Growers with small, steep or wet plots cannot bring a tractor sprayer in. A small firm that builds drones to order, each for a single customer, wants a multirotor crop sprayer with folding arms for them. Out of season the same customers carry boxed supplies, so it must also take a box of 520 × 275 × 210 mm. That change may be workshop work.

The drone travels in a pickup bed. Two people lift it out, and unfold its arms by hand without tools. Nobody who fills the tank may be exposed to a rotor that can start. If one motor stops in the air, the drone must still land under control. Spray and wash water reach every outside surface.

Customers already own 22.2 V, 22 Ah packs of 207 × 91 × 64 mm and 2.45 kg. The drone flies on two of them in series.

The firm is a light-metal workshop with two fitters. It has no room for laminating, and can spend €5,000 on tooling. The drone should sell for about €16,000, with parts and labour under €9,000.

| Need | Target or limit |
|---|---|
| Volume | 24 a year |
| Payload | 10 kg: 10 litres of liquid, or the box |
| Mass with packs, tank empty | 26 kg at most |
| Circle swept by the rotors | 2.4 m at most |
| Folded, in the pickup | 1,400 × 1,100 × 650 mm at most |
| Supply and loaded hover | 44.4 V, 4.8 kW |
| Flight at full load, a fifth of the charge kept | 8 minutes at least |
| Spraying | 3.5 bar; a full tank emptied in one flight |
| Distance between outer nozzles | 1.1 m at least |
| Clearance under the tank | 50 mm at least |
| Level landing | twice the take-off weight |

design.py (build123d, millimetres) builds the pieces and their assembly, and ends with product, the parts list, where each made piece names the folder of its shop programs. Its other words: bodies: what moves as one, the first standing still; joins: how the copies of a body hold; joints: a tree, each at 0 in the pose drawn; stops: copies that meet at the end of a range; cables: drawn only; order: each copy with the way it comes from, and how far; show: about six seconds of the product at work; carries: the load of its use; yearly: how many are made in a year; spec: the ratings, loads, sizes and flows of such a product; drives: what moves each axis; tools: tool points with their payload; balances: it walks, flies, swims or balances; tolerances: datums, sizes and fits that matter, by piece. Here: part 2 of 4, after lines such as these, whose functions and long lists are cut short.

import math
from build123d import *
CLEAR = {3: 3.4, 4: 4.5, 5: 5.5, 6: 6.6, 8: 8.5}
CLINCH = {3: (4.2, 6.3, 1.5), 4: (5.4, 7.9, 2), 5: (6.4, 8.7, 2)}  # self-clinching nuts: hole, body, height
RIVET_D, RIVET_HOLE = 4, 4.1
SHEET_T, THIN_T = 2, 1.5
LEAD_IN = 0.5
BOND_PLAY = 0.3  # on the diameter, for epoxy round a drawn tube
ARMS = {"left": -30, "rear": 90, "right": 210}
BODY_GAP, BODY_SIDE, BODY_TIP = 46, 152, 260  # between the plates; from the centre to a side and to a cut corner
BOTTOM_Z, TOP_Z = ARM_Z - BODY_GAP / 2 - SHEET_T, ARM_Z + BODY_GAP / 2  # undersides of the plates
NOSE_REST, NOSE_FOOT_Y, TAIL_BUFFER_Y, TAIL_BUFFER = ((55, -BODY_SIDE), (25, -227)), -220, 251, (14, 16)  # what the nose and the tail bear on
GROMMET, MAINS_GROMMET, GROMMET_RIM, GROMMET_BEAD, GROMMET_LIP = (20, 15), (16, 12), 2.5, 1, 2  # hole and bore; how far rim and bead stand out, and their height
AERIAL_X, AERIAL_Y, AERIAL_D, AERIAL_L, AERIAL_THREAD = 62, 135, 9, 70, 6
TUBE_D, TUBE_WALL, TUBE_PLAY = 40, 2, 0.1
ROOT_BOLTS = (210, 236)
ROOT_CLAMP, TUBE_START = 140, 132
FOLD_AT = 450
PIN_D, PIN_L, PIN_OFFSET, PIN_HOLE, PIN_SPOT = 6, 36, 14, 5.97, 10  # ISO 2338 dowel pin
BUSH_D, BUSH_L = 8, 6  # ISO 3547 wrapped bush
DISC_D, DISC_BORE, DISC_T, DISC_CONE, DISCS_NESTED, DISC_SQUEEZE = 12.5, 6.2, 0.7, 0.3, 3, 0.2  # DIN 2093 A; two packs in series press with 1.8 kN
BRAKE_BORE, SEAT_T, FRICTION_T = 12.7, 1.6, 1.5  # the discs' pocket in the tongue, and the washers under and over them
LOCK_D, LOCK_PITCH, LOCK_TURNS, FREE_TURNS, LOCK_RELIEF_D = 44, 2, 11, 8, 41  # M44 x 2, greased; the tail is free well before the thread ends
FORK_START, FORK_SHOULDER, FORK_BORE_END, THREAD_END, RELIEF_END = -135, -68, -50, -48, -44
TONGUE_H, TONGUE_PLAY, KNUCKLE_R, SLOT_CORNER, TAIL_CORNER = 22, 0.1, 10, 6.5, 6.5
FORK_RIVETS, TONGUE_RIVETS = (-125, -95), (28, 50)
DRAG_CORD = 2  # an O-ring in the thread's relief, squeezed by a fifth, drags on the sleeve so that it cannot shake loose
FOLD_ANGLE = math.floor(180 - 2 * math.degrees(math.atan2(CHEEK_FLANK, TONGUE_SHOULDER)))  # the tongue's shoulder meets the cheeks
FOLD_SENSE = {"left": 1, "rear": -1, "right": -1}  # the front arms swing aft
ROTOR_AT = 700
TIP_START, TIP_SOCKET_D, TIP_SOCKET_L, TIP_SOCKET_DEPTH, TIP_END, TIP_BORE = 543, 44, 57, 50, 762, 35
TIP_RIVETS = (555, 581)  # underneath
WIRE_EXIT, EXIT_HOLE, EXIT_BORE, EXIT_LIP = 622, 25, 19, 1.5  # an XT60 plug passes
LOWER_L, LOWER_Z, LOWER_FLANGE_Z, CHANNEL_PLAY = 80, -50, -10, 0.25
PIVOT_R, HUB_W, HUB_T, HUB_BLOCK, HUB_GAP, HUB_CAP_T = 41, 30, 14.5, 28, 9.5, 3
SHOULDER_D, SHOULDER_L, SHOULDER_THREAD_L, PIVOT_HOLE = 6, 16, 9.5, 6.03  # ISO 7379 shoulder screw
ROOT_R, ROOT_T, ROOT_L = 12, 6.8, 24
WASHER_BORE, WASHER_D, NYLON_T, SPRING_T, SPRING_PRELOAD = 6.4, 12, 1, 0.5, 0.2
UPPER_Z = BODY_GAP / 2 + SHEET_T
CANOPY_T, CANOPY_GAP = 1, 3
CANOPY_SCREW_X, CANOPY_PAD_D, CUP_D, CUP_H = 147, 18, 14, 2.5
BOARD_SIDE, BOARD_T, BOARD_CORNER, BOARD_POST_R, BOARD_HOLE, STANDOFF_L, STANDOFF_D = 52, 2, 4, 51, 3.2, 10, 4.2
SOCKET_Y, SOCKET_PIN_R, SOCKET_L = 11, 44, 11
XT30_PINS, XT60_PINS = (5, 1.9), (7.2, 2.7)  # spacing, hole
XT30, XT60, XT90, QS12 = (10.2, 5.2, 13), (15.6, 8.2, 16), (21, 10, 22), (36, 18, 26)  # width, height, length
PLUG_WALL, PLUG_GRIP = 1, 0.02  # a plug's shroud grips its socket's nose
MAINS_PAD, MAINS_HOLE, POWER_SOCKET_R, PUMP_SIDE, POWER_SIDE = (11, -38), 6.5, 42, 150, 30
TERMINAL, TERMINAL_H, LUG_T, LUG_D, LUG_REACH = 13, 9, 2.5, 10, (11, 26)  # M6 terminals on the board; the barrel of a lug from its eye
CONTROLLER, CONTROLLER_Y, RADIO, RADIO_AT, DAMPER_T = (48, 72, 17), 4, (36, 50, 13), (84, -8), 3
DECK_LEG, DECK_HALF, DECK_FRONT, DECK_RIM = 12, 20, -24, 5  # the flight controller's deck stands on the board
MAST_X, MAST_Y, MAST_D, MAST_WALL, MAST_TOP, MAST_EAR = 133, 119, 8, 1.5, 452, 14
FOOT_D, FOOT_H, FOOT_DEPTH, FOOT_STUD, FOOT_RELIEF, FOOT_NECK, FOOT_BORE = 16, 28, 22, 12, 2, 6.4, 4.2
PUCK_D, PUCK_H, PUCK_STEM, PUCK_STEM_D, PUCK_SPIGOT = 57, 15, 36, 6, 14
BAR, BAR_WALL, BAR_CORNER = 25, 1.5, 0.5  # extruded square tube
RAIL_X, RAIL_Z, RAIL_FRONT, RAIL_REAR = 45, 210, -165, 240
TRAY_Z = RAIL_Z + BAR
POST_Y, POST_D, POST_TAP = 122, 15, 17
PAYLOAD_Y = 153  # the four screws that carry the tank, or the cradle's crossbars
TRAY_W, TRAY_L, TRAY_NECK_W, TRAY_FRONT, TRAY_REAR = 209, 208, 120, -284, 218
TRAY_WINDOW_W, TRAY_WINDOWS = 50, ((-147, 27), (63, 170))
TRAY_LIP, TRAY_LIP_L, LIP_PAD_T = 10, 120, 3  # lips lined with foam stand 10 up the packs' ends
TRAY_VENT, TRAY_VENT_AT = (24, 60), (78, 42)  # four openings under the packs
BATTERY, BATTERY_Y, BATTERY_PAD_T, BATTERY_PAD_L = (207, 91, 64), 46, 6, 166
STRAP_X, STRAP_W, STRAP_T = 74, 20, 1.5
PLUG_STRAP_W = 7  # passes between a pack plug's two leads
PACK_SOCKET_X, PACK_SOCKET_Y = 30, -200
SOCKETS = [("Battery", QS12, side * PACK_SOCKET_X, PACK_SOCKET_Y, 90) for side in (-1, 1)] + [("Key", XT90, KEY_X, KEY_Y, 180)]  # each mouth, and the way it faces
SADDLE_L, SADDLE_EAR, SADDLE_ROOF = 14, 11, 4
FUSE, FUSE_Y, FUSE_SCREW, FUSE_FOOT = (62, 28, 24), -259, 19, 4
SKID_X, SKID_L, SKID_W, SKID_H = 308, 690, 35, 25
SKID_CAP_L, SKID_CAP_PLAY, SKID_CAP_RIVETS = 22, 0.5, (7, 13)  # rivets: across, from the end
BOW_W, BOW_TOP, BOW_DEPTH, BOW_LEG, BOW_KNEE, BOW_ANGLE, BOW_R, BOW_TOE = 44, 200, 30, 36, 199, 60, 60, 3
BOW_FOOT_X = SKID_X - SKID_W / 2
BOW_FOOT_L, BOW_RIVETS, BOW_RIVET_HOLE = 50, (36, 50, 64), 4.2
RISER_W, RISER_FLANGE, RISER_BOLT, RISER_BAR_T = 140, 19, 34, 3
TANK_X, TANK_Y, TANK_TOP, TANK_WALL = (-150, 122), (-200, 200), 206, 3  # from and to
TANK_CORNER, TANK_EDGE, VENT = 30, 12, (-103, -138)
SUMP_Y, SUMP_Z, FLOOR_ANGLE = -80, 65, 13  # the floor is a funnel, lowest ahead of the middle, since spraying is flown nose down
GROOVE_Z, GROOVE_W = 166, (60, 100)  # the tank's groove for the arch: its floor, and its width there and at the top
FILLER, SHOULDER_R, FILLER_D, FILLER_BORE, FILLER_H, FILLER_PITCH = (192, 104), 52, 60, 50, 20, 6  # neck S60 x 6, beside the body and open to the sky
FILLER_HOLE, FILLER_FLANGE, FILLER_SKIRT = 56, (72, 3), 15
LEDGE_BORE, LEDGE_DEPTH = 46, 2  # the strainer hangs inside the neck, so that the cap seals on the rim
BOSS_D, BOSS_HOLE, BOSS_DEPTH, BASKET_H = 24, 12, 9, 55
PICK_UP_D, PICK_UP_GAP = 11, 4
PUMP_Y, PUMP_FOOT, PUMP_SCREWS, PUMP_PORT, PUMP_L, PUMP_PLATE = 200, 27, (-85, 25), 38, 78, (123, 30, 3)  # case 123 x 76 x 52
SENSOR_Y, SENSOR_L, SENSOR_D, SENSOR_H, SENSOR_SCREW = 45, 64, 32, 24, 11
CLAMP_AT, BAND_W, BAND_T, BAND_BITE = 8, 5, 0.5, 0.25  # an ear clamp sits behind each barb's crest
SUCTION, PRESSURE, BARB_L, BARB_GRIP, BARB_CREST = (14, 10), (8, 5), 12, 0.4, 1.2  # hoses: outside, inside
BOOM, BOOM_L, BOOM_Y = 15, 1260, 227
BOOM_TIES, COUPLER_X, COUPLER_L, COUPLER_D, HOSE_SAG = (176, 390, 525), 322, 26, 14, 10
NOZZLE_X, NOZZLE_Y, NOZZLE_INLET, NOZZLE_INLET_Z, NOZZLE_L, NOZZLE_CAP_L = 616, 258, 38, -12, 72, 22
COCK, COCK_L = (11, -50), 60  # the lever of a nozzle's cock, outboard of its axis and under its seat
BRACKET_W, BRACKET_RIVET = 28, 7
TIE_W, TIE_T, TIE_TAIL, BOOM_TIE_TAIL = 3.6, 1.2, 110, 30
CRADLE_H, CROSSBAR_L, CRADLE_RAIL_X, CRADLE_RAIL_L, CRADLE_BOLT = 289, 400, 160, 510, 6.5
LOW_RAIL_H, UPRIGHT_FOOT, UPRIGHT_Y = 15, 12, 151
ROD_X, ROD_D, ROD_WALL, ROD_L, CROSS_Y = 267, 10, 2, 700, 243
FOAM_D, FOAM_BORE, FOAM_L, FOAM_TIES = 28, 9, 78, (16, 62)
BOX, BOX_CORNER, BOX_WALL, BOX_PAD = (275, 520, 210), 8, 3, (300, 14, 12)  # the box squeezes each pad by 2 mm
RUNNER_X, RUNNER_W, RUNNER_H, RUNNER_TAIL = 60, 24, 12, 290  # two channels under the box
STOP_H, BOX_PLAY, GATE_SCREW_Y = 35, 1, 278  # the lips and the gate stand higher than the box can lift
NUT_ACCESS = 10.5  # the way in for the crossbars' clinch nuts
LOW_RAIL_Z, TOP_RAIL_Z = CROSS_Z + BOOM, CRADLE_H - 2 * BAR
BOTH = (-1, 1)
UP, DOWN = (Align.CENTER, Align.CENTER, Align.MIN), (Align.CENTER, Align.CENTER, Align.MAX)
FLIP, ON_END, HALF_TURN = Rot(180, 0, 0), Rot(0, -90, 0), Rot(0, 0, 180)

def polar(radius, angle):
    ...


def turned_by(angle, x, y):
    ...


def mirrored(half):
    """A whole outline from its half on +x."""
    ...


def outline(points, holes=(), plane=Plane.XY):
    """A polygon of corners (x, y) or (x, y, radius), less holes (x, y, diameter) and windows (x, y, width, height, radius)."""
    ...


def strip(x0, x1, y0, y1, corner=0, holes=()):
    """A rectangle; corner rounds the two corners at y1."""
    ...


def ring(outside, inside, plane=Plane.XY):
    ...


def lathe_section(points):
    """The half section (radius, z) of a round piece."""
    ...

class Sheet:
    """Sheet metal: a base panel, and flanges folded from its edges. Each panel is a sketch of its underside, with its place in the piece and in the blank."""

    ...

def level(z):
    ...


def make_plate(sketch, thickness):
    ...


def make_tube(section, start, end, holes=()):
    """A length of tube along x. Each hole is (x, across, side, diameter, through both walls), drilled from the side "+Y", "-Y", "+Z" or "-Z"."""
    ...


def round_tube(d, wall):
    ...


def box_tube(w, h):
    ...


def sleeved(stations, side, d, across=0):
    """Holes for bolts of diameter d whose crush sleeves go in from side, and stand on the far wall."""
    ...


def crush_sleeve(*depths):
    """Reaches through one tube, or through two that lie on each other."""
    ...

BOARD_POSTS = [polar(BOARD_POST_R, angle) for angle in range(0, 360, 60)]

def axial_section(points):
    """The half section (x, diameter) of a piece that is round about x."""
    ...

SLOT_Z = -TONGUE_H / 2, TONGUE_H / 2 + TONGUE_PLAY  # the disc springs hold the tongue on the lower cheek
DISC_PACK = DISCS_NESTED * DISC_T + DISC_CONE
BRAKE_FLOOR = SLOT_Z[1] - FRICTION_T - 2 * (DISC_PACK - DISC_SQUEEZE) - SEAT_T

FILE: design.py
def sheet_skid_cap():
    """Shuts the skid's end, x = 0; its tab lies under the skid's top wall."""
    half, height = SKID_W / 2 - BAR_WALL - SKID_CAP_PLAY, SKID_H - 2 * BAR_WALL - SKID_CAP_PLAY
    holes = [(-SKID_CAP_RIVETS[1], side * SKID_CAP_RIVETS[0], RIVET_HOLE) for side in BOTH]
    cap = Sheet(strip(-SKID_CAP_L, -2 * SHEET_T, -half, half, holes=holes), SHEET_T, level(SKID_H / 2 - BAR_WALL - SHEET_T))
    cap.flange(0, (-2 * SHEET_T, half), (-2 * SHEET_T, -half), -90, strip(-half, half, 0, height - 2 * SHEET_T, 1))
    return cap


def make_skid_cap():
    return sheet_skid_cap().fold()


BOW_SLOPE = math.tan(math.radians(BOW_ANGLE))
BOW_EDGE = BOW_FOOT_X - 2 * SHEET_T  # where the feet start to bend
BOW_HEEL = SKID_H + SHEET_T
BOW_HEEL_X = BOW_KNEE + (BOW_TOP - BOW_HEEL) / BOW_SLOPE
BOW_BELLY, BELLY_R = BOW_TOP - BOW_DEPTH, BOW_R - BOW_DEPTH
BELLY_KNEE = BOW_KNEE + BOW_DEPTH / BOW_SLOPE - BOW_LEG / math.sin(math.radians(BOW_ANGLE))


def sheet_bow_plate():
    """One face of the arched leg, inside on y = 0. Each heel stands on a skid, and the foot under it lies on the skid's side; the riser's flange carries the rails."""
    riser_top, foot_top = RAIL_Z - 2 * SHEET_T, SKID_H - BOW_TOE
    face = outline(mirrored([(BELLY_KNEE, BOW_BELLY, BELLY_R), (BELLY_KNEE + (BOW_BELLY - BOW_TOE) / BOW_SLOPE, BOW_TOE), (BOW_EDGE, BOW_TOE), (BOW_EDGE, SKID_H), (BOW_HEEL_X, SKID_H),
                             (BOW_HEEL_X, BOW_HEEL), (BOW_KNEE, BOW_TOP, BOW_R), (RISER_W / 2, BOW_TOP, 4), (RISER_W / 2, riser_top)]))
    plate, bend_end = Sheet(face, SHEET_T, Plane.XZ), BOW_W / 2 + SHEET_T
    holes = [(side * RAIL_X, RISER_BOLT - bend_end, CLEAR[5]) for side in BOTH]
    plate.flange(0, (-RISER_W / 2, riser_top), (RISER_W / 2, riser_top), 90, strip(-RISER_W / 2, RISER_W / 2, 0, RISER_FLANGE, 3, holes))
    half = (foot_top - BOW_TOE) / 2
    for side in BOTH:
        ends = [(side * BOW_EDGE, foot_top), (side * BOW_EDGE, BOW_TOE)][::side]
        plate.flange(0, *ends, 90, strip(-half, half, 0, BOW_FOOT_L, 3, [(0, y - bend_end, BOW_RIVET_HOLE) for y in BOW_RIVETS]))
    return plate


def make_bow_plate():
    return sheet_bow_plate().fold()


def sheet_riser_bar():
    """Lies under the riser's flange, close to the bend, and spreads the nuts' pull."""
    start = BOW_W / 2 + SHEET_T
    return Sheet(strip(-RISER_W / 2, RISER_W / 2, start, start + RISER_FLANGE, 3, [(side * RAIL_X, RISER_BOLT, CLEAR[5]) for side in BOTH]), RISER_BAR_T)


def make_riser_bar():
    return sheet_riser_bar().fold()


def bow_strip(knee, radius, outside_z, end_z, outside_up):
    """A rolled strip between the bow's plates, flush with their upper or lower edge."""
    half, setback = BOW_W / 2 - SHEET_T, radius * math.tan(math.radians(BOW_ANGLE / 2))
    flat, leg = knee - setback, (outside_z - end_z) / math.sin(math.radians(BOW_ANGLE)) - setback
    sink = THIN_T if outside_up else 0
    band = Sheet(strip(-flat, flat, -half, half), THIN_T, level(outside_z - sink))
    for side in BOTH:
        band.flange(0, (side * flat, side * half), (side * flat, -side * half), -BOW_ANGLE, strip(-half, half, 0, leg), radius - sink)
    return band


def sheet_bow_back():
    return bow_strip(BOW_KNEE, BOW_R, BOW_TOP, BOW_HEEL, True)


def make_bow_back():
    return sheet_bow_back().fold()


def sheet_bow_belly():
    return bow_strip(BELLY_KNEE, BELLY_R, BOW_BELLY, BOW_TOE, False)


def make_bow_belly():
    return sheet_bow_belly().fold()


# ---------------------------------------------------------------- rails, batteries, electronics

RAIL_SCREWS = [side * y for side in BOTH for y in (RISER_BOLT, POST_Y, PAYLOAD_Y)]
RAIL = (box_tube(BAR, BAR), RAIL_FRONT, RAIL_REAR, sleeved(RAIL_SCREWS, "+Z", 5) + sleeved([BOOM_Y], "-Z", 4))
RAIL_SLEEVE, BOOM_SLEEVE = crush_sleeve(BAR), crush_sleeve(BAR, BOOM)
POST_L = BOTTOM_Z - TRAY_Z - SHEET_T
BATTERY_Z = TRAY_Z + SHEET_T + BATTERY_PAD_T
STRAP_Y = BATTERY_Y + BATTERY[1] / 2


def make_payload_rail():
    return make_tube(*RAIL)


def make_rail_sleeve():
    return make_tube(*RAIL_SLEEVE)


def make_boom_sleeve():
    return make_tube(*BOOM_SLEEVE)


def make_payload_post():
    with BuildPart() as post:
        Cylinder(POST_D / 2, POST_L, align=UP)
        chamfer(post.edges().filter_by(GeomType.CIRCLE), LEAD_IN)
        with Locations(Pos(0, 0, POST_L), FLIP):
            Hole(2.5, POST_TAP)
    return post.part


def saddle_screw(size):
    return (size[0] + SADDLE_EAR) / 2


def sheet_battery_tray():
    """The sockets and the fuse stand on its nose, the packs between its lips, and the pump on its tail."""
    neck, deck = TRAY_NECK_W / 2, TRAY_L / 2
    holes = [(side * RAIL_X, y, CLEAR[5]) for side in BOTH for y in RAIL_SCREWS]
    holes += [(i * STRAP_X, j * (STRAP_Y + STRAP_T / 2), STRAP_W + 3, STRAP_T + 2.5, 1) for i in BOTH for j in BOTH]
    holes += [(i * PACK_SOCKET_X, PACK_SOCKET_Y + j * (QS12[2] + STRAP_T / 2), PLUG_STRAP_W + 3, STRAP_T + 2.5, 1) for i in BOTH for j in BOTH]
    for _, size, x, y, angle in SOCKETS:
        holes += [(x + dx, y + dy, CLEAR[3]) for dx, dy in (turned_by(angle, -size[2] / 2, side * saddle_screw(size)) for side in BOTH)]
    holes += [(0, FUSE_Y + side * FUSE_SCREW, CLEAR[3]) for side in BOTH]
    holes += [(x, PUMP_Y, CLINCH[4][0]) for x in PUMP_SCREWS] + [(side * SENSOR_SCREW, SENSOR_Y, CLEAR[3]) for side in BOTH]
    holes += [(0, (start + end) / 2, TRAY_WINDOW_W, end - start, 10) for start, end in TRAY_WINDOWS]
    holes += [(i * TRAY_VENT_AT[0], j * TRAY_VENT_AT[1], *TRAY_VENT, 8) for i in BOTH for j in BOTH]
    corners = mirrored([(neck, TRAY_FRONT, 5), (neck, -deck, 10), (TRAY_W / 2, -deck, 8), (TRAY_W / 2, deck, 8), (neck, deck, 10), (neck, TRAY_REAR, 5)])
    ear, ear_front = PUMP_SCREWS[0] - 10, 2 * PUMP_Y - TRAY_REAR
    corners[6:7] = [(ear, TRAY_REAR, 5), (ear, ear_front, 5), (-neck, ear_front, 10)]
    tray, half = Sheet(outline(corners, holes), SHEET_T), TRAY_LIP_L / 2
    for side in BOTH:
        tray.flange(0, (side * TRAY_W / 2, side * half), (side * TRAY_W / 2, -side * half), 90, strip(-half, half, 0, BATTERY_PAD_T + TRAY_LIP - SHEET_T, 4))
    return tray


def make_battery_tray():
    return sheet_battery_tray().fold()


def sheet_battery_pad():
    holes = [(side * RAIL_X, y, 12) for side in BOTH for y in (-RISER_BOLT, RISER_BOLT)]
    half = BATTERY_PAD_L / 2
    holes += [(0, 0, TRAY_WINDOW_W, BATTERY_PAD_L - 24, 10)]
    return Sheet(outline(mirrored([(BATTERY[0] / 2 - 4, -half, 5), (BATTERY[0] / 2 - 4, half, 5)]), holes), BATTERY_PAD_T)


def make_battery_pad():
    return sheet_battery_pad().fold()


def sheet_lip_pad():
    half = TRAY_LIP_L / 2 - 4
    return Sheet(outline(mirrored([(half, 0, 2), (half, TRAY_LIP, 2)])), LIP_PAD_T)


def make_lip_pad():
    return sheet_lip_pad().fold()


def make_case(size, edge):
    with BuildPart() as case:
        Box(*size, align=UP)
        fillet(case.edges(), edge)
    return case.part


def make_battery():
    return make_case(BATTERY, 4)


def make_strap(reach, height, width):
    """A loop that passes under the tray, whose underside is z = 0."""
    with BuildPart() as strap:
        for grow, mode in ((STRAP_T, Mode.ADD), (0, Mode.SUBTRACT)):
            half = reach + grow
            loop = outline(mirrored([(half, -grow, 1 + grow), (half, height + grow, 4 + grow)]), plane=Plane.YZ)
            extrude(loop, width / 2, both=True, mode=mode)
    return strap.part


def make_battery_strap():
    """Goes round both packs."""
    return make_strap(STRAP_Y, BATTERY_Z + BATTERY[2] - TRAY_Z, STRAP_W)


def make_plug_strap():
    """Goes lengthwise round a pack's plug and socket, so that they cannot part."""
    return make_strap(QS12[2], SHEET_T + QS12[1] + SADDLE_ROOF, PLUG_STRAP_W)


def plug_section(size, inset=0):
    # The keyed section of a two-pole plug, standing on z = 0, without its ribs and contacts
    half, low, high, key = size[0] / 2 - inset, inset, size[1] - inset, size[1] / 4
    return outline([(-half, low), (half - key, low), (half, low + key), (half, high - key), (half - key, high), (-half, high)], plane=Plane.YZ)


def make_socket(size, length, pins=None):
    """The female half: its body ends at x = 0, and its nose points to +x."""
    with BuildPart() as socket:
        extrude(plug_section(size), length, dir=(-1, 0, 0))
        extrude(plug_section(size, PLUG_WALL), size[2] / 2, dir=(1, 0, 0))
        if pins:
            with Locations(*[(SOCKET_PIN_R - BOARD_SIDE, side * pins[0] / 2) for side in BOTH]):
                Cylinder(pins[1] / 2 - 0.1, BOARD_T + 1, align=DOWN)
    return socket.part


def make_plug(size):
    with BuildPart() as plug:
        extrude(plug_section(size), size[2], dir=(1, 0, 0))
        extrude(plug_section(size, PLUG_WALL + PLUG_GRIP), size[2] / 2, dir=(1, 0, 0), mode=Mode.SUBTRACT)
    return plug.part


def make_saddle(size):
    height = size[1] + SADDLE_ROOF
    with BuildPart() as saddle:
        Box(SADDLE_L, size[0] + 2 * SADDLE_EAR, height, align=UP)
        chamfer(saddle.edges().filter_by(Axis.Z), 2)
        Box(SADDLE_L, size[0] + 2 * BOND_PLAY, size[1], align=UP, mode=Mode.SUBTRACT)
        with GridLocations(1, 2 * saddle_screw(size), 1, 2):
            Cylinder(CLEAR[3] / 2, height, align=UP, mode=Mode.SUBTRACT)
    return saddle.part


def make_battery_saddle():
    return make_saddle(QS12)


def make_key_saddle():
    return make_saddle(XT90)


def make_footed_case(size, screw, angle):
    """A case with a foot that has a screw on each side."""
    with BuildPart() as holder:
        add(make_case(size, 2))
        with BuildSketch():
            SlotCenterToCenter(2 * screw, 9, rotation=angle)
            with PolarLocations(screw, 2, angle):
                Circle(CLEAR[3] / 2, mode=Mode.SUBTRACT)
        extrude(amount=FUSE_FOOT)
    return holder.part


def make_terminal():
    """A tapped brass block; its spigot is soldered into the board, whose top is z = 0."""
    with BuildPart() as terminal:
        Box(TERMINAL, TERMINAL, TERMINAL_H, align=UP)
        Cylinder(MAINS_HOLE / 2 - 0.1, BOARD_T + 1, align=DOWN)
        with Locations((0, 0, TERMINAL_H)):
            Cylinder(3, TERMINAL_H - 1, align=DOWN, mode=Mode.SUBTRACT)
    return terminal.part


def make_cable_lug():
    """Its barrel points to -y, and is drawn full, as crimped."""
    with BuildPart() as lug:
        extrude(outline(mirrored([(LUG_D / 2 - 2, -LUG_REACH[0] - 2), (TERMINAL / 2, -TERMINAL / 2), (TERMINAL / 2, TERMINAL / 2, 5)]), [(0, 0, CLEAR[6])]), LUG_T, dir=(0, 0, 1))
        with BuildSketch(Plane.XZ.offset(LUG_REACH[0])):
            with Locations((0, LUG_D / 2 - 1)):
                Circle(LUG_D / 2)
        extrude(amount=LUG_REACH[1] - LUG_REACH[0])
    return lug.part


def make_deck_leg():
    with BuildPart() as leg:
        extrude(hexagon(5.5), DECK_LEG)
        Cylinder(1.5, 6, align=DOWN)
        with Locations((0, 0, DECK_LEG)):
            Cylinder(1.5, 6, align=DOWN, mode=Mode.SUBTRACT)
    return leg.part


BOARD_CORNERS = [polar(BOARD_SIDE / math.cos(math.radians(30)), angle) for angle in range(0, 360, 60)]


def make_power_board():
    holes = [(*spot, BOARD_HOLE) for spot in BOARD_POSTS] + [(side * MAINS_PAD[0], MAINS_PAD[1], MAINS_HOLE) for side in BOTH]
    holes += [(*turned_by(angle, SOCKET_PIN_R, i * SOCKET_Y + j * XT60_PINS[0] / 2), XT60_PINS[1]) for angle in ARMS.values() for i in BOTH for j in BOTH]
    holes += [(*turned_by(PUMP_SIDE, SOCKET_PIN_R, side * XT30_PINS[0] / 2), XT30_PINS[1]) for side in BOTH]
    return make_plate(outline([(*corner, BOARD_CORNER) for corner in BOARD_CORNERS], holes), BOARD_T)


def make_flight_controller():
    return make_case(CONTROLLER, 2)


def make_radio():
    return make_case(RADIO, 2)


def sheet_damper():
    return Sheet(outline(mirrored([(RADIO[0] / 2 - 2, 2 - RADIO[1] / 2, 3), (RADIO[0] / 2 - 2, RADIO[1] / 2 - 2, 3)])), DAMPER_T)


def make_damper():
    return sheet_damper().fold()


def make_aerial():
    """A whip on a bulkhead thread, which points up from z = 0."""
    with BuildPart() as aerial:
        revolve(lathe_section([(0, -AERIAL_L), (AERIAL_D / 2 - 1, -AERIAL_L, 2), (AERIAL_D / 2, -8), (AERIAL_D / 2 + 1, -8), (AERIAL_D / 2 + 1, 0), (AERIAL_THREAD / 2, 0),
                               (AERIAL_THREAD / 2, 8), (0, 8)]), Axis.Z)
    return aerial.part


MAST_FOOT_Z = BOTTOM_Z + SHEET_T
MAST = (round_tube(MAST_D, MAST_WALL), 0, MAST_TOP - MAST_FOOT_Z - FOOT_H + FOOT_DEPTH)


def make_mast():
    return make_tube(*MAST)


def make_mast_foot():
    """Its hollow M8 stud takes the antenna's lead through the plate."""
    socket, floor, relief = (MAST_D + BOND_PLAY) / 2, FOOT_H - FOOT_DEPTH, FOOT_NECK / 2
    with BuildPart() as foot:
        revolve(lathe_section([(FOOT_BORE / 2, -FOOT_STUD), (relief, -FOOT_STUD), (4, 1 - FOOT_STUD), (4, -FOOT_RELIEF), (relief, -FOOT_RELIEF), (relief, 0), (FOOT_D / 2, 0), (FOOT_D / 2, floor),
                               (FOOT_D / 2 - 2, FOOT_H), (socket, FOOT_H), (socket, floor), (FOOT_BORE / 2, floor)]), Axis.Z)
    return foot.part


def make_satellite_antenna():
    """Its stem is glued into the mast, whose top is z = 0."""
    spigot, stem, foot, top = (MAST_D - 2 * MAST_WALL - BOND_PLAY) / 2, PUCK_STEM_D / 2, PUCK_STEM, PUCK_STEM + PUCK_H
    with BuildPart() as puck:
        revolve(lathe_section([(0, -PUCK_SPIGOT), (spigot, -PUCK_SPIGOT), (spigot, 0), (stem, 0), (stem, foot - 8), (stem + 4, foot), (PUCK_D / 2, foot, 3), (PUCK_D / 2, top - 5, 5),
                               (PUCK_D / 2 - 11, top), (PUCK_D / 2 - 13, top), (PUCK_D / 2 - 14, top - 1), (0, top - 1)]), Axis.Z)
    return puck.part


# ---------------------------------------------------------------- spray kit

PAYLOAD_SCREWS = [(i * RAIL_X, j * PAYLOAD_Y) for i in BOTH for j in BOTH]
HOSE_Z, PUMP_Z = TRAY_Z - SENSOR_H / 2, TRAY_Z + SHEET_T + PUMP_FOOT  # the suction line runs between the rails, above the liquid
BOOM_Z = RAIL_Z - BOOM / 2
SPRAY_BOOM = (box_tube(BOOM, BOOM), -BOOM_L / 2, BOOM_L / 2, sleeved([-RAIL_X, RAIL_X], "+Z", 4)
              + [(i * NOZZLE_X + j * BRACKET_RIVET, 0, "+Z", RIVET_HOLE, False) for i in BOTH for j in BOTH])


def tank_groove(grow):
    """The section of the groove in which the arch lies, carried on over the tank's top."""
    (floor, mouth), rise = GROOVE_W, TANK_TOP - GROOVE_Z
    shift = grow * math.tan(math.atan2(rise, (mouth - floor) / 2) / 2)
    half = [(floor / 2 + shift, GROOVE_Z - grow, TANK_EDGE + 2 + grow), (mouth / 2 + shift, TANK_TOP - grow, TANK_EDGE + 6 - grow), (2 * TANK_Y[1], TANK_TOP - grow), (2 * TANK_Y[1], 2 * TANK_TOP)]
    return outline(mirrored(half), plane=Plane.YZ)


def tank_body(inset=0):
    """The tank's skin, or with inset the face of the liquid: a box with a shoulder for the filler, a funnel for a floor, and a groove across its top."""
    left, right, front, rear = TANK_X[0] + inset, TANK_X[1] - inset, TANK_Y[0] + inset, TANK_Y[1] - inset
    (x, y), half, corner = FILLER, SHOULDER_R - inset, TANK_CORNER - inset
    plan = outline([(left, front, corner), (right, front, corner), (right, y - half, 12 + inset), (x + half, y - half, half - 4), (x + half, y + half, half - 4), (right, y + half, 12 + inset),
                    (right, rear, corner), (left, rear, corner)])
    slope, far = math.radians(FLOOR_ANGLE), 2 * TANK_Y[1]
    apex = SUMP_Z + inset / math.cos(slope)
    with BuildPart() as funnel:
        revolve(lathe_section([(0, apex), (far, apex + far * math.tan(slope)), (far, 2 * TANK_TOP), (0, 2 * TANK_TOP)]), Axis.Z)
    with BuildPart() as body:
        extrude(plan, TANK_TOP + 1, dir=(0, 0, 1))
        add(Pos(0, SUMP_Y) * Rot(0, 0, 180) * funnel.part, mode=Mode.INTERSECT)
        extrude(tank_groove(inset), far, both=True, mode=Mode.SUBTRACT)
        walls = body.faces().filter_by(lambda face: abs(face.normal_at().Z) < 0.01)
        fillet([edge for edge in walls.edges() if abs((edge % 0.5).Z) < 0.99], TANK_EDGE - inset)
    return body.part


TANK_HOLES = [(*screw, BOSS_HOLE) for screw in PAYLOAD_SCREWS] + [(*VENT, BOSS_HOLE), (0, SUMP_Y, GROMMET[0]), (*FILLER, FILLER_HOLE)]


def make_tank():
    """Rotomoulded; its sides shrink away from the mould. All its openings are in the top, so that nothing hangs under it and no fitting can drain it."""
    with BuildPart() as tank:
        add(tank_body())
        add(tank_body(TANK_WALL), mode=Mode.SUBTRACT)
        for x, y, d in TANK_HOLES:
            with Locations((x, y, TANK_TOP)):
                Cylinder(d / 2, 3 * TANK_WALL, mode=Mode.SUBTRACT)
    return tank.part


def make_tank_boss(d, depth):
    """Spin welded into the tank's top; its face is z = 0."""
    flange = RAIL_Z - TANK_TOP
    with BuildPart() as boss:
        revolve(lathe_section([(0, 0), (BOSS_D / 2 - 3, 0), (BOSS_D / 2, 1 - flange), (BOSS_D / 2, -flange), (BOSS_HOLE / 2, -flange), (BOSS_HOLE / 2, -flange - BOSS_DEPTH), (0, -flange - BOSS_DEPTH)]), Axis.Z)
        Cylinder(d / 2, depth, align=DOWN, mode=Mode.SUBTRACT)
    return boss.part


def make_filler_neck():
    """Spin welded into the tank's top, z = 0."""
    bore, spigot, rim, (flange, thickness) = FILLER_BORE / 2, FILLER_HOLE / 2, FILLER_D / 2, FILLER_FLANGE
    ledge = FILLER_H - LEDGE_DEPTH
    with BuildPart() as neck:
        revolve(lathe_section([(bore, -TANK_WALL), (spigot, -TANK_WALL), (spigot, 0), (flange / 2, 0), (flange / 2, thickness), (rim, thickness), (rim, FILLER_H - 1), (rim - 1, FILLER_H),
                               (bore, FILLER_H), (bore, ledge), (LEDGE_BORE / 2, ledge), (LEDGE_BORE / 2, ledge - thickness), (bore, ledge - thickness)]), Axis.Z)
    return neck.part


def make_tank_vent():
    # Lets air in and out; its float, which shuts on liquid, is left out
    with BuildPart() as vent:
        extrude(hexagon(13), 6)
        Cylinder(4, 12, align=DOWN)
        Cylinder(1.5, 24, mode=Mode.SUBTRACT)
    return vent.part


def make_tank_cap():
    """Shuts the filler; z = 0 is its seal, which presses on the neck's rim."""
    with BuildPart() as cap:
        revolve(lathe_section([(0, 0), (FILLER_D / 2, 0), (FILLER_D / 2, -FILLER_SKIRT), (FILLER_D / 2 + 3, -FILLER_SKIRT), (FILLER_D / 2 + 3, 3, 1.5), (0, 3)]), Axis.Z)
        with Locations((0, 0, -FILLER_SKIRT)), PolarLocations(FILLER_D / 2 + 3, 12):
            Box(2, 3, FILLER_SKIRT + 1, align=UP)
    return cap.part


def make_strainer():
    """A basket that hangs on the ledge in the filler, z = 0, and lifts out by hand."""
    flange, top, foot = FILLER_BORE / 2 - 0.5, LEDGE_BORE / 2 - 0.5, LEDGE_BORE / 2 - 4
    with BuildPart() as basket:
        revolve(lathe_section([(0, -BASKET_H), (foot, -BASKET_H), (top, 0), (flange, 0), (flange, THIN_T), (top - THIN_T, THIN_T), (foot - THIN_T, THIN_T - BASKET_H), (0, THIN_T - BASKET_H)]), Axis.Z)
        with Locations((0, 0, -BASKET_H / 2)), PolarLocations(top, 6):
            Box(14, 16, BASKET_H - 14, mode=Mode.SUBTRACT)  # the mesh in these windows is left out
    return basket.part


def make_fitting(body, ports, bore):
    """A bought fitting: body, with a barb (mouth, outward, hose) at each port and a bore from there to the origin."""
    with BuildPart() as fitting:
        add(body)
        for mouth, outward, hose in ports:
            with Locations(Plane(mouth, z_dir=outward)):
                Cylinder((hose[1] + BARB_GRIP) / 2, Vector(mouth).length, align=DOWN)
                Cone((hose[1] + BARB_CREST) / 2, (hose[1] + BARB_GRIP) / 2, BARB_L / 3, align=DOWN)
        for mouth, outward, _ in ports:
            with Locations(Plane(mouth, z_dir=outward)):
                Cylinder(bore / 2, Vector(mouth).length + bore / 4, align=DOWN, mode=Mode.SUBTRACT)
    return fitting.part


PICK_UP_PORT, TEE_PORT = 24, 22
PICK_UP_Z = SUMP_Z + TANK_WALL + PICK_UP_GAP

def make_pick_up():
    """An elbow with a dip tube, pushed into its grommet, in which it turns; the origin is on the barb's axis."""
    seat, shank, foot = TANK_TOP + GROMMET_LIP - HOSE_Z, GROMMET[1] / 2 + 0.3, PICK_UP_Z - HOSE_Z
    with BuildPart() as elbow:
        revolve(lathe_section([(0, 8), (10, 8, 3), (10, seat), (shank, seat), (shank, seat - 10), (PICK_UP_D / 2, seat - 16), (PICK_UP_D / 2, foot), (4, foot), (4, 5), (0, 5)]), Axis.Z)
    return make_fitting(elbow.part, [((0, PICK_UP_PORT, 0), (0, 1, 0), SUCTION)], 7)


def make_boom_tee():
    """A push-in tee; each hose goes BARB_L into it."""
    ports = [Plane(Vector(way) * TEE_PORT, z_dir=way) for way in ((1, 0, 0), (-1, 0, 0), (0, 1, 0))]
    with BuildPart() as tee:
        Box(*[COUPLER_D + 1] * 3)
        chamfer(tee.edges(), 0.4)
        with Locations(*ports):
            Cylinder(COUPLER_D / 2, TEE_PORT - COUPLER_D / 2, align=DOWN)
            Cylinder(PRESSURE[0] / 2, BARB_L, align=DOWN, mode=Mode.SUBTRACT)
        Cylinder(PRESSURE[1] / 2, 2 * TEE_PORT, rotation=(0, 90, 0), mode=Mode.SUBTRACT)
        with Locations(ports[2]):
            Cylinder(PRESSURE[1] / 2 - 0.5, TEE_PORT, align=DOWN, mode=Mode.SUBTRACT)
    return tee.part


def make_pump():
    """The origin is in the pump head, between the ports; the bypass valve is inside the head."""
    with BuildPart() as case:
        with Locations((0, 0, -1)):
            Box(38, 50, 2 * PUMP_FOOT - 2)
        fillet(case.edges().filter_by(Axis.X), 8)
        with Locations(Plane.YZ):
            Cylinder(PUMP_FOOT - 2.5, PUMP_L, align=DOWN)
        with BuildSketch(level(-PUMP_FOOT)):
            with Locations((sum(PUMP_SCREWS) / 2, 0)):
                RectangleRounded(*PUMP_PLATE[:2], 6)
            with Locations(*[(x, 0) for x in PUMP_SCREWS]):
                Circle(CLEAR[4] / 2, mode=Mode.SUBTRACT)
        extrude(amount=PUMP_PLATE[2])
    return make_fitting(case.part, [((0, -PUMP_PORT, 0), (0, -1, 0), SUCTION), ((0, PUMP_PORT, 0), (0, 1, 0), PRESSURE)], 4)


def make_flow_sensor():
    with BuildPart() as case:
        Cylinder(SENSOR_D / 2, SENSOR_H)
        fillet(case.edges().filter_by(GeomType.CIRCLE), 1)
        with Locations((0, 0, SENSOR_H / 2)), GridLocations(2 * SENSOR_SCREW, 1, 2, 1):
            Cylinder(1.5, 6, align=DOWN, mode=Mode.SUBTRACT)
    return make_fitting(case.part, [((0, side * SENSOR_L / 2, 0), (0, side, 0), SUCTION) for side in BOTH], 6)


def make_ear_clamp(hose):
    """As pinched into the hose, which runs along z; its ear is on +x."""
    bore = hose[0] - 2 * BAND_BITE
    with BuildPart() as clamp:
        with BuildSketch():
            for grow, mode in ((BAND_T, Mode.ADD), (0, Mode.SUBTRACT)):
                Circle(bore / 2 + grow, mode=mode)
                Rectangle(bore / 2 + 2.5 + grow, 2 + 2 * grow, align=(Align.MIN, Align.CENTER), mode=mode)
        extrude(amount=BAND_W / 2, both=True)
    return clamp.part


def make_coupler():
    with BuildPart() as coupler:
        half = [(1, PRESSURE[1]), (1, PRESSURE[0]), (COUPLER_L / 2, PRESSURE[0]), (COUPLER_L / 2, COUPLER_D), (COUPLER_L / 2 - 2, COUPLER_D), (COUPLER_L / 2 - 2, COUPLER_D - 3),
                (COUPLER_L / 2 - 3.5, COUPLER_D - 3), (COUPLER_L / 2 - 3.5, COUPLER_D)]
        revolve(axial_section(mirrored(half)), Axis.X)
    return coupler.part


def make_nozzle_body():
    """Hangs by an M8 stud from z = 0; the inlet and the anti-drip valve point to -x."""
    with BuildPart() as nozzle:
        revolve(lathe_section([(0, 9), (4, 9), (4, 0), (8, 0), (8, -22), (6, -24), (6, 26 - NOZZLE_L), (9, 24 - NOZZLE_L), (9, -NOZZLE_L), (7, -NOZZLE_L),
                               (7, -NOZZLE_L - 8), (0, -NOZZLE_L - 8)]), Axis.Z)
        with Locations(Plane.YZ.shift_origin((0, 0, NOZZLE_INLET_Z))):
            Cylinder(6.5, NOZZLE_INLET, align=DOWN)
            Cylinder((PRESSURE[1] + BARB_GRIP) / 2, NOZZLE_INLET + BARB_L, align=DOWN)
        with Locations(Plane((-NOZZLE_INLET - BARB_L, 0, NOZZLE_INLET_Z), z_dir=(-1, 0, 0))):
            Cone((PRESSURE[1] + BARB_CREST) / 2, (PRESSURE[1] + BARB_GRIP) / 2, BARB_L / 3, align=DOWN)
        with Locations(Plane.YZ.shift_origin((0, 0, 12 - NOZZLE_L))):
            Cylinder(8, 44, align=DOWN)
        with Locations(Plane.YZ.shift_origin((0, 0, 12 - NOZZLE_L)).offset(-30)):
            Cylinder(11, 15, align=DOWN)
        with Locations((COCK[0] / 2, 0, COCK[1])):
            Cylinder(2.5, COCK[0], rotation=(0, 90, 0))
        with Locations((COCK[0], 0, COCK[1])):
            Cylinder(3, COCK_L, rotation=(90, 0, 0))
        with Locations(Plane.YZ.shift_origin((0, 0, NOZZLE_INLET_Z))):
            Cylinder(1.75, NOZZLE_INLET + BARB_L, align=DOWN, mode=Mode.SUBTRACT)
        with Locations((0, 0, NOZZLE_INLET_Z + 3)):
            Cylinder(2.5, 2 * NOZZLE_L, align=DOWN, mode=Mode.SUBTRACT)
    return nozzle.part


def make_nozzle_tip():
    """A winged cap with a flat-fan tip."""
    with BuildPart() as tip:
        revolve(lathe_section([(7, 0), (12, 0), (12, 8 - NOZZLE_CAP_L), (6, 5 - NOZZLE_CAP_L), (5, -NOZZLE_CAP_L), (0.6, -NOZZLE_CAP_L), (0.6, 3 - NOZZLE_CAP_L),
                               (2.5, 5 - NOZZLE_CAP_L), (2.5, -8), (7, -8)]), Axis.Z)
        with GridLocations(1, 28, 1, 2):
            Box(3, 8, 12, align=DOWN)
        with Locations((0, 0, -NOZZLE_CAP_L)):
            Box(14, 1.4, 1.5, align=UP, mode=Mode.SUBTRACT)
    return tip.part


def make_spray_boom():
    return make_tube(*SPRAY_BOOM)


def sheet_nozzle_bracket():
    half, reach = BRACKET_W / 2, NOZZLE_Y - BOOM_Y
    return Sheet(outline(mirrored([(half, -BOOM / 2, 2), (half, reach + half, 2)]), [(0, reach, CLEAR[8])] + [(side * BRACKET_RIVET, 0, RIVET_HOLE) for side in BOTH]), SHEET_T)


def make_nozzle_bracket():
    return sheet_nozzle_bracket().fold()


def make_hose(size, points, radius):
    with BuildPart() as hose:
        with BuildLine() as way:
            if len(points) == 2:
                Line(*points)
            else:
                FilletPolyline(*points, radius=radius)
        sweep(ring(*size, Plane(points[0], z_dir=Vector(points[1]) - Vector(points[0]))), way.line)
    return hose.part


UNDER_BOOM = RAIL_Z - BOOM - PRESSURE[0] / 2
TEE_Z = UNDER_BOOM - HOSE_SAG
HOSES = {  # size, corners of the way, bend radius
    "Tank hose": (SUCTION, [(0, SUMP_Y + PICK_UP_PORT - BARB_L, HOSE_Z), (0, SENSOR_Y - SENSOR_L / 2 + BARB_L, HOSE_Z)], 0),
    "Suction hose": (SUCTION, [(0, SENSOR_Y + SENSOR_L / 2 - BARB_L, HOSE_Z), (0, 96, HOSE_Z), (0, 144, PUMP_Z), (0, PUMP_Y - PUMP_PORT + BARB_L, PUMP_Z)], 45),
    "Riser hose": (PRESSURE, [(0, PUMP_Y + PUMP_PORT - BARB_L, PUMP_Z), (0, BOOM_Y + 52, PUMP_Z), (0, BOOM_Y + 52, TEE_Z), (0, BOOM_Y + TEE_PORT - BARB_L, TEE_Z)], 28),
    "Boom hose": (PRESSURE, [(TEE_PORT - BARB_L, 0, TEE_Z), (70, 0, TEE_Z), (140, 0, UNDER_BOOM), (220, 0, UNDER_BOOM), (COUPLER_X - 35, 0, TEE_Z), (COUPLER_X - 1, 0, TEE_Z)], 60),
}


def nozzle_hose(side):
    way = [(COUPLER_X + 1, BOOM_Y, TEE_Z), (COUPLER_X + 22, BOOM_Y, TEE_Z), (BOOM_TIES[1] - 12, BOOM_Y, UNDER_BOOM), (BOOM_TIES[2] + 13, BOOM_Y, UNDER_BOOM),
           (NOZZLE_X - NOZZLE_INLET - 24, NOZZLE_Y, RAIL_Z + NOZZLE_INLET_Z), (NOZZLE_X - NOZZLE_INLET, NOZZLE_Y, RAIL_Z + NOZZLE_INLET_Z)]
    return PRESSURE, [(side * x, y, z) for x, y, z in way], 18


HOSES |= {"Left nozzle hose": nozzle_hose(1), "Right nozzle hose": nozzle_hose(-1)}


def make_boom_tie():
    """Goes round the boom and the hose under it; the origin is on the boom's axis."""
    with BuildPart() as tie:
        for grow, mode in ((TIE_T, Mode.ADD), (0, Mode.SUBTRACT)):
            half, low = BOOM / 2 + grow, BOOM / 2 + PRESSURE[0] + grow
            extrude(outline(mirrored([(PRESSURE[0] / 2 + grow, -low, 3 + grow), (half, -BOOM / 2 - grow / 4), (half, half, 0.1 + grow)]), plane=Plane.YZ), TIE_W / 2, both=True, mode=mode)
        with Locations((0, -BOOM / 2, BOOM / 4)):
            Box(6.2, 4.6, 6.4, align=(Align.CENTER, Align.MAX, Align.CENTER))
            Box(TIE_W, BOOM_TIE_TAIL, TIE_T, align=(Align.CENTER, Align.MAX, Align.CENTER))
    return tie.part


# ---------------------------------------------------------------- cargo cradle

CROSSBAR = (box_tube(BAR, BAR), -CROSSBAR_L / 2, CROSSBAR_L / 2,
            [(side * RAIL_X, 0, wall, d, False) for side in BOTH for wall, d in (("+Z", CLINCH[5][0]), ("-Z", NUT_ACCESS))] + sleeved([-CRADLE_RAIL_X, CRADLE_RAIL_X], "-Z", 4, CRADLE_BOLT))


def cradle_rail(height, bar_y, bar_side):
    """The uprights lie on its +y side, and the bars that cross it on bar_side."""
    return box_tube(BAR, height), -CRADLE_RAIL_L / 2, CRADLE_RAIL_L / 2, sleeved([-UPRIGHT_Y, UPRIGHT_Y], "+Y", 4) + sleeved([-bar_y, bar_y], bar_side, 4)


TOP_RAIL, LOW_RAIL = cradle_rail(BAR, PAYLOAD_Y + CRADLE_BOLT, "+Z"), cradle_rail(LOW_RAIL_H, CROSS_Y, "-Z")
RAIL_LEVELS = LOW_RAIL_Z + LOW_RAIL_H / 2, TOP_RAIL_Z + BAR / 2
UPRIGHT = (box_tube(BAR, BAR), UPRIGHT_FOOT, TOP_RAIL_Z + BAR, sleeved(RAIL_LEVELS, "-Z", 4))
CROSS_ROD = (box_tube(BOOM, BOOM), -ROD_X - BOOM / 2, ROD_X + BOOM / 2, sleeved([-CRADLE_RAIL_X, CRADLE_RAIL_X], "+Z", 4) + [(side * ROD_X, 0, "+Z", CLEAR[3], True) for side in BOTH])
LONG_SLEEVE, SHORT_SLEEVE = crush_sleeve(BAR, BAR), crush_sleeve(LOW_RAIL_H, BOOM)
FOOT_ROD = (round_tube(ROD_D, ROD_WALL), -ROD_L / 2, ROD_L / 2, [(y, 0, "+Z", CLEAR[3], True) for y in (-CROSS_Y, 0, CROSS_Y)])
FOOT_SLEEVE = (round_tube(FOAM_D, (FOAM_D - FOAM_BORE) / 2), 0, FOAM_L)


def make_crossbar():
    return make_tube(*CROSSBAR)


def make_top_rail():
    return make_tube(*TOP_RAIL)


def make_low_rail():
    return make_tube(*LOW_RAIL)


def make_upright():
    return make_tube(*UPRIGHT)


def make_cross_rod():
    return make_tube(*CROSS_ROD)


def make_long_sleeve():
    return make_tube(*LONG_SLEEVE)


def make_short_sleeve():
    return make_tube(*SHORT_SLEEVE)


def make_foot_rod():
    return make_tube(*FOOT_ROD)


def make_foot_sleeve():
    return make_tube(*FOOT_SLEEVE)


STOP_BEND = BOX[1] / 2 + BOX_PLAY - THIN_T  # where a runner's lip starts to bend


def sheet_runner():
    """Lies on both cross rods, with its flanges down between them; its front end turns up as the box's stop."""
    half, span = RUNNER_W / 2 - 2 * THIN_T, CROSS_Y - BOOM / 2 - 1
    runner = Sheet(strip(-half, half, -STOP_BEND, RUNNER_TAIL, 3, [(0, GATE_SCREW_Y, CLINCH[4][0])]), THIN_T)
    for side in BOTH:
        runner.flange(0, (side * half, side * span), (side * half, -side * span), -90, strip(-span, span, 0, RUNNER_H - 2 * THIN_T, 3))
    runner.flange(0, (half, -STOP_BEND), (-half, -STOP_BEND), 90, strip(-half, half, 0, STOP_H - THIN_T, 4))
    return runner


def make_runner():
    return sheet_runner().fold()


def sheet_gate():
    """An angle that is screwed to the runners' tails behind the box."""
    half, start = RUNNER_X + RUNNER_W / 2, STOP_BEND + 3 * THIN_T
    gate = Sheet(strip(-half, half, start, RUNNER_TAIL, 4, [(side * RUNNER_X, GATE_SCREW_Y, CLEAR[4]) for side in BOTH]), THIN_T)
    gate.flange(0, (half, start), (-half, start), 90, strip(-half, half, 0, STOP_H - 2 * THIN_T, 4))
    return gate


def make_gate():
    return sheet_gate().fold()


def sheet_box_pad():
    return Sheet(outline(mirrored([(BOX_PAD[0] / 2, -BOX_PAD[1] / 2, 2), (BOX_PAD[0] / 2, BOX_PAD[1] / 2, 2)])), BOX_PAD[2])


def make_box_pad():
    return sheet_box_pad().fold()


def make_foot_tie():
    """Drawn into the foam; its uncut tail points to +y."""
    with BuildPart() as tie:
        extrude(ring(FOAM_D, FOAM_D - 2 * TIE_T, Plane.YZ), TIE_W / 2, both=True)
        with Locations((0, FOAM_D / 2 - TIE_T / 2, 0)):
            Box(6.2, 4.6, 6.4, align=(Align.CENTER, Align.MIN, Align.CENTER))
            Box(TIE_W, TIE_TAIL, TIE_T, align=(Align.CENTER, Align.MIN, Align.CENTER))
    return tie.part


def make_cargo_box():
    with BuildPart() as box:
        add(make_case(BOX, BOX_CORNER))
        add(Pos(0, 0, BOX_WALL) * make_case([size - 2 * BOX_WALL for size in BOX], BOX_CORNER - BOX_WALL), mode=Mode.SUBTRACT)
    return box.part


# ---------------------------------------------------------------- standard parts

CAP_HEADS = {3: (5.5, 2.5), 4: (7, 3), 5: (8.5, 4)}  # ISO 4762: head, key
BUTTON_HEADS = {3: (5.7, 1.65, 2), 4: (7.6, 2.2, 2.5), 5: (9.5, 2.75, 3), 6: (10.5, 3.3, 4)}  # ISO 7380: head, height, key
LOCK_NUTS = {3: (5.5, 2.4, 4), 4: (7, 3.2, 5), 5: (8, 4.7, 6.2)}
THIN_NUTS = {6: (10, 3.2), 8: (13, 4)}  # ISO 4035: flats, height


def hexagon(flats, z=0):
    with BuildSketch(level(z)) as sketch:
        RegularPolygon(flats / 2, 6, major_radius=False)
    return sketch.sketch


def make_screw(head, d, length, height, key):
    with BuildPart() as screw:
        revolve(lathe_section([(0, -length), (0.38 * d, -length), (d / 2, 0.12 * d - length), (d / 2, 0), *head, (0, height)]), Axis.Z)
        extrude(hexagon(key, height), -0.55 * height, mode=Mode.SUBTRACT)
    return screw.part


def make_cap_screw(d, length):
    head, key = CAP_HEADS[d]
    return make_screw([(head / 2, 0), (head / 2, 0.9 * d), (0.45 * head, d)], d, length, d, key)


def make_button_screw(d, length):
    head, height, key = BUTTON_HEADS[d]
    return make_screw([(head / 2, 0), (head / 2, 0.15 * height), (0.45 * head, 0.4 * height), (0.34 * head, 0.78 * height), (0.21 * head, height)], d, length, height, key)


def make_shoulder_screw():
    """The shoulder seats on z = 0."""
    with BuildPart() as screw:
        revolve(lathe_section([(0, -SHOULDER_THREAD_L), (2.5, -SHOULDER_THREAD_L), (2.5, 0), (SHOULDER_D / 2, 0), (SHOULDER_D / 2, SHOULDER_L), (5, SHOULDER_L), (5, SHOULDER_L + 4),
                               (4.5, SHOULDER_L + 4.5), (0, SHOULDER_L + 4.5)]), Axis.Z)
        extrude(hexagon(3, SHOULDER_L + 4.5), -2.4, mode=Mode.SUBTRACT)
    return screw.part


def make_thumb_screw():
    # DIN 464, M4 x 8; its knurl is left out
    with BuildPart() as screw:
        revolve(lathe_section([(0, -8), (1.6, -8), (2, -7.6), (2, 0), (4, 0), (4, 6), (8, 6, 0.4), (8, 9.5, 0.4), (0, 9.5)]), Axis.Z)
    return screw.part


def make_nut(d, flats, hexagon_h, height=0):
    with BuildPart() as nut:
        extrude(hexagon(flats), hexagon_h)
        if height:
            Cylinder(0.46 * flats, height, align=UP)
        Cylinder(d / 2, 2 * flats, mode=Mode.SUBTRACT)
    return nut.part


def make_washer(bore, outside, thickness):
    return make_plate(ring(outside, bore), thickness)


def make_spring_washer():
    """DIN 137 A: its bow stands SPRING_PRELOAD higher than the room that it has."""
    rise, half = HUB_GAP - 2 * NYLON_T - ROOT_T + SPRING_PRELOAD - SPRING_T, WASHER_D / 2 + 0.1
    with BuildPart() as washer:
        with BuildSketch(Plane.YZ):
            with BuildLine():
                under = ThreePointArc((-half, 0), (0, rise), (half, 0))
                over = ThreePointArc((-half, SPRING_T), (0, rise + SPRING_T), (half, SPRING_T))
                Line(under @ 0, over @ 0)
                Line(under @ 1, over @ 1)
            make_face()
        extrude(amount=half, both=True)
        extrude(ring(WASHER_D, WASHER_BORE), HUB_GAP, both=True, mode=Mode.INTERSECT)
    return washer.part


def make_cup_washer():
    with BuildPart() as washer:
        revolve(lathe_section([(2.15, 0), (CUP_D / 2, 0), (CUP_D / 2, 1), (5, CUP_H + 1.5), (3.8, CUP_H + 1.5), (3.8, CUP_H), (2.15, CUP_H)]), Axis.Z)
    return washer.part


def make_clinch_nut(d):
    hole, body, height = CLINCH[d]
    with BuildPart() as nut:
        revolve(lathe_section([(d / 2, -0.9), (hole / 2, -0.9), (hole / 2, 0), (body / 2, 0), (body / 2, height), (d / 2, height)]), Axis.Z)
    return nut.part


def make_standoff():
    return make_washer(3, STANDOFF_D, STANDOFF_L)


def make_blind_rivet(grip):
    """As set, with the head on z = 0."""
    r = RIVET_D / 2
    with BuildPart() as rivet:
        revolve(lathe_section([(0, 0.5), (1.2, 0.5), (1.2, 1.7), (2.7, 1.4), (4.2, 0.6), (4.2, 0), (r, 0), (r, -grip), (2.9, -grip - 1.2), (r, -grip - 4),
                               (1.5, -grip - 5.5), (0, -grip - 5.5)]), Axis.Z)
    return rivet.part


def make_dowel_pin(d, length):
    with BuildPart() as pin:
        Cylinder(d / 2, length, align=UP)
        chamfer(pin.edges().filter_by(GeomType.CIRCLE), d / 10)
    return pin.part


def make_disc_spring():
    """Unloaded, with its outer edge on z = 0."""
    with BuildPart() as disc:
        revolve(lathe_section([(DISC_D / 2, 0), (DISC_D / 2, DISC_T), (DISC_BORE / 2, DISC_T + DISC_CONE), (DISC_BORE / 2, DISC_CONE)]), Axis.Z)
    return disc.part


def make_hinge_bush():
    return make_washer(PIN_D + 0.04, BUSH_D, BUSH_L)


def make_grommet(size, panel):
    """Pushed straight in, bead first; the panel's far face is z = 0."""
    hole, bore, top, edge = size[0] / 2, size[1] / 2, panel + GROMMET_LIP, 0.4 * GROMMET_LIP
    bead, rim = hole + GROMMET_BEAD, hole + GROMMET_RIM
    with BuildPart() as grommet:
        revolve(lathe_section([(bore, -GROMMET_LIP), (bead, -GROMMET_LIP, edge), (bead, 0), (hole, 0), (hole, panel), (rim, panel), (rim, top, edge), (bore, top)]), Axis.Z)
    return grommet.part


def make_tube_grommet():
    """As it sits in the tip tube's wall, on +y."""
    with BuildPart() as grommet:
        extrude(ring(EXIT_HOLE + 2 * EXIT_LIP, EXIT_BORE, Plane.ZX), TUBE_D)
        extrude(ring(TUBE_D + 2 * EXIT_LIP, TIP_BORE - 2 * EXIT_LIP, Plane.YZ), TUBE_D, both=True, mode=Mode.INTERSECT)
        with BuildPart(mode=Mode.SUBTRACT):
            extrude(ring(TUBE_D, TIP_BORE, Plane.YZ), TUBE_D, both=True)
            Cylinder(EXIT_HOLE / 2, 2 * TUBE_D, rotation=(90, 0, 0), mode=Mode.SUBTRACT)
    return grommet.part


def make_tube_bush():
    """Guards the wires at the inner tube's mouth, x = 0."""
    seat, bore = TUBE_D - 2 * TUBE_WALL + 0.8, 30  # the ribs are one band
    with BuildPart() as bush:
        revolve(axial_section([(-2, bore + 2), (-2, TUBE_D - 1), (0, TUBE_D - 1), (0, seat), (8, seat), (10, seat - 2), (10, bore), (-1, bore)]), Axis.X)
    return bush.part


def make_o_ring(bore, cord):
    with BuildPart() as seal:
        Torus((bore + cord) / 2, cord / 2)
    return seal.part


def make_tail_buffer():
    with BuildPart() as buffer:
        Cylinder(TAIL_BUFFER[0] / 2, TAIL_BUFFER[1], align=UP)
    return buffer.part


def make_rubber_foot():
    with BuildPart() as foot:
        Cylinder(5, CANOPY_GAP, align=DOWN)
    return foot.part


# ---------------------------------------------------------------- assembly

places, bodies, joins, joints, stops, drives = {}, {"frame": []}, [], [], [], []
X, Y, Z = Vector(1, 0, 0), Vector(0, 1, 0), Vector(0, 0, 1)


def spot(place, point=(0, 0, 0)):
    return [round(v, 3) for v in (place * Pos(*point)).position]


def heading(place, way=Z):
    return [round(v, 5) for v in (place * Pos(*way)).position - place.position]


def facing(point, outward):
    return Location(Plane(point, z_dir=outward))


def put(piece, place, body="frame"):
    places.setdefault(piece, []).append(place)
    name = f"{piece}-{len(places[piece])}"
    bodies.setdefault(body, []).append(name)
    return name


class Bench:
    """The steps in which one group is put together."""

    def __init__(self, name, body="frame"):
        self.name, self.body, self.steps = name, body, []

    def fit(self, piece, *where, way=Z, travel=70, path=None, body=None, join=None, in_place=None):
        """Places copies of a piece; each comes from its own direction way, or along path, whose moves lead from its place outward. join is (kind, copy, ...)."""
        names, by_way = [put(piece, place, body or self.body) for place in where], {}
        for name, place in zip(names, where):
            if path:
                self.steps.append({"put": [name], "path": [heading(place, move) for move in path]})
            else:
                by_way.setdefault(tuple(heading(place, way)), []).append(name)
            if join:
                joins.extend([name, other, join[0]] for other in join[1:])
        self.steps += [{"put": some, "in_place": in_place} if in_place else {"put": some, "from": list(come), "travel": travel} for come, some in by_way.items()]
        return names[0] if len(names) == 1 else names

    def mount(self, group, way, travel):
        self.steps += [{"group": group.name, "steps": group.steps}, {"put": ["@" + group.name], "from": list(way), "travel": travel}]


def build_arm(name, at):
    """The inner and the outer tube with the hinge between them, the root block and the tip tube."""
    sense, outer = FOLD_SENSE[name], f"{name} arm"
    hinge = at * Pos(FOLD_AT, 0) * Rot(90 + 90 * sense, 0, 0)
    pin = hinge * Pos(0, -PIN_OFFSET)
    swing = Bench(f"{name} tongue", outer)
    tongue = swing.fit("Hinge tongue", hinge)
    for z in (-TONGUE_H / 2, BRAKE_FLOOR - BUSH_L):
        swing.fit("Hinge bush", pin * Pos(0, 0, z), travel=30, join=("press", tongue))
    swing.fit("Washer M6", pin * Pos(0, 0, BRAKE_FLOOR), travel=15)
    pack = pin * Pos(0, 0, BRAKE_FLOOR + SEAT_T - DISC_SQUEEZE)
    lower = [pack * Pos(0, 0, disc * DISC_T) for disc in range(DISCS_NESTED)]
    upper = [pack * Pos(0, 0, 2 * DISC_PACK - disc * DISC_T) * FLIP for disc in reversed(range(DISCS_NESTED))]
    for discs, way in ((lower, Z), (upper, -Z)):
        for disc in discs:
            swing.fit("Disc spring", disc, way=way, travel=15)
    brake = swing.fit("Friction washer", pin * Pos(0, 0, SLOT_Z[1] - FRICTION_T), travel=15)  # runs dry on the cheek: about 5 N m hold the arm at any angle
    arm = Bench(f"{name} arm")
    fork = arm.fit("Hinge fork", hinge)
    arm.mount(swing, heading(hinge, Y), 60)
    arm.fit("Hinge pin", pin * Pos(0, 0, -PIN_L / 2), travel=45, join=("press", fork))
    drag = arm.fit("Drag ring", at * Pos(FOLD_AT + RELIEF_END - DRAG_CORD / 2, 0) * ON_END, travel=100)
    sleeve = arm.fit("Lock sleeve", at * Pos(FOLD_AT, 0), way=-X, travel=120, body=f"{name} sleeve")
    tube = arm.fit("Inner tube", at, way=-X, travel=80, join=("glue", fork))
    outer_tube = arm.fit("Outer tube", at, way=X, body=outer, join=("glue", tongue))
    for stations, body in ((FORK_RIVETS, "frame"), (TONGUE_RIVETS, outer)):
        arm.fit("Hinge rivet", *[at * facing((FOLD_AT + x, side * TUBE_D / 2, 0), side * Y) for x in stations for side in BOTH], travel=15, body=body)
    block = arm.fit("Root block", at * Pos(BODY_TIP, 0), way=-X, travel=160, join=("glue", tube))
    arm.fit("Plate spacer", *[at * Pos(station, 0, -BODY_GAP / 2) for station in ROOT_BOLTS], travel=50, join=("glue", block))  # held on jig pins while the epoxy sets
    arm.fit("Tube clamp", at * Pos(ROOT_CLAMP, 0), way=-X, travel=25, join=("clamp", tube))
    arm.fit("Tube bush", at * Pos(TUBE_START, 0), way=-X, travel=20, join=("press", tube))
    arm.fit("Tip tube", at * Pos(TIP_START, 0), way=X, body=outer, join=("glue", outer_tube))
    arm.fit("Tip rivet", *[at * facing((station, 0, -TIP_SOCKET_D / 2), -Z) for station in TIP_RIVETS], travel=15, body=outer)
    arm.fit("Tube grommet", *[at * Pos(WIRE_EXIT, 0) * turn for turn in (Location(), FLIP)], way=Y, travel=15, body=outer)
    joints.append({"name": f"{name} lock", "type": "screw", "on": "frame", "moves": f"{name} sleeve", "at": spot(hinge), "axis": heading(at, -X),
                   "pitch": LOCK_PITCH, "range": [0, 360 * LOCK_TURNS], "comes_out": True, "holds_by": [drag, sleeve]})
    joints.append({"name": f"{name} fold", "type": "hinge", "on": "frame", "moves": outer, "at": spot(pin), "axis": [0, 0, sense], "range": [0, FOLD_ANGLE],
                   "after": {f"{name} lock": 360 * FREE_TURNS}, "holds_by": [brake, fork]})
    stops.extend({"joint": f"{name} fold", "at": angle, "between": [tongue, fork]} for angle in (0, FOLD_ANGLE))
    return arm


def motor_place(at, deck):
    return at * Pos(ROTOR_AT, 0, UPPER_Z) if deck == "upper" else at * Pos(ROTOR_AT, 0, LOWER_Z) * FLIP
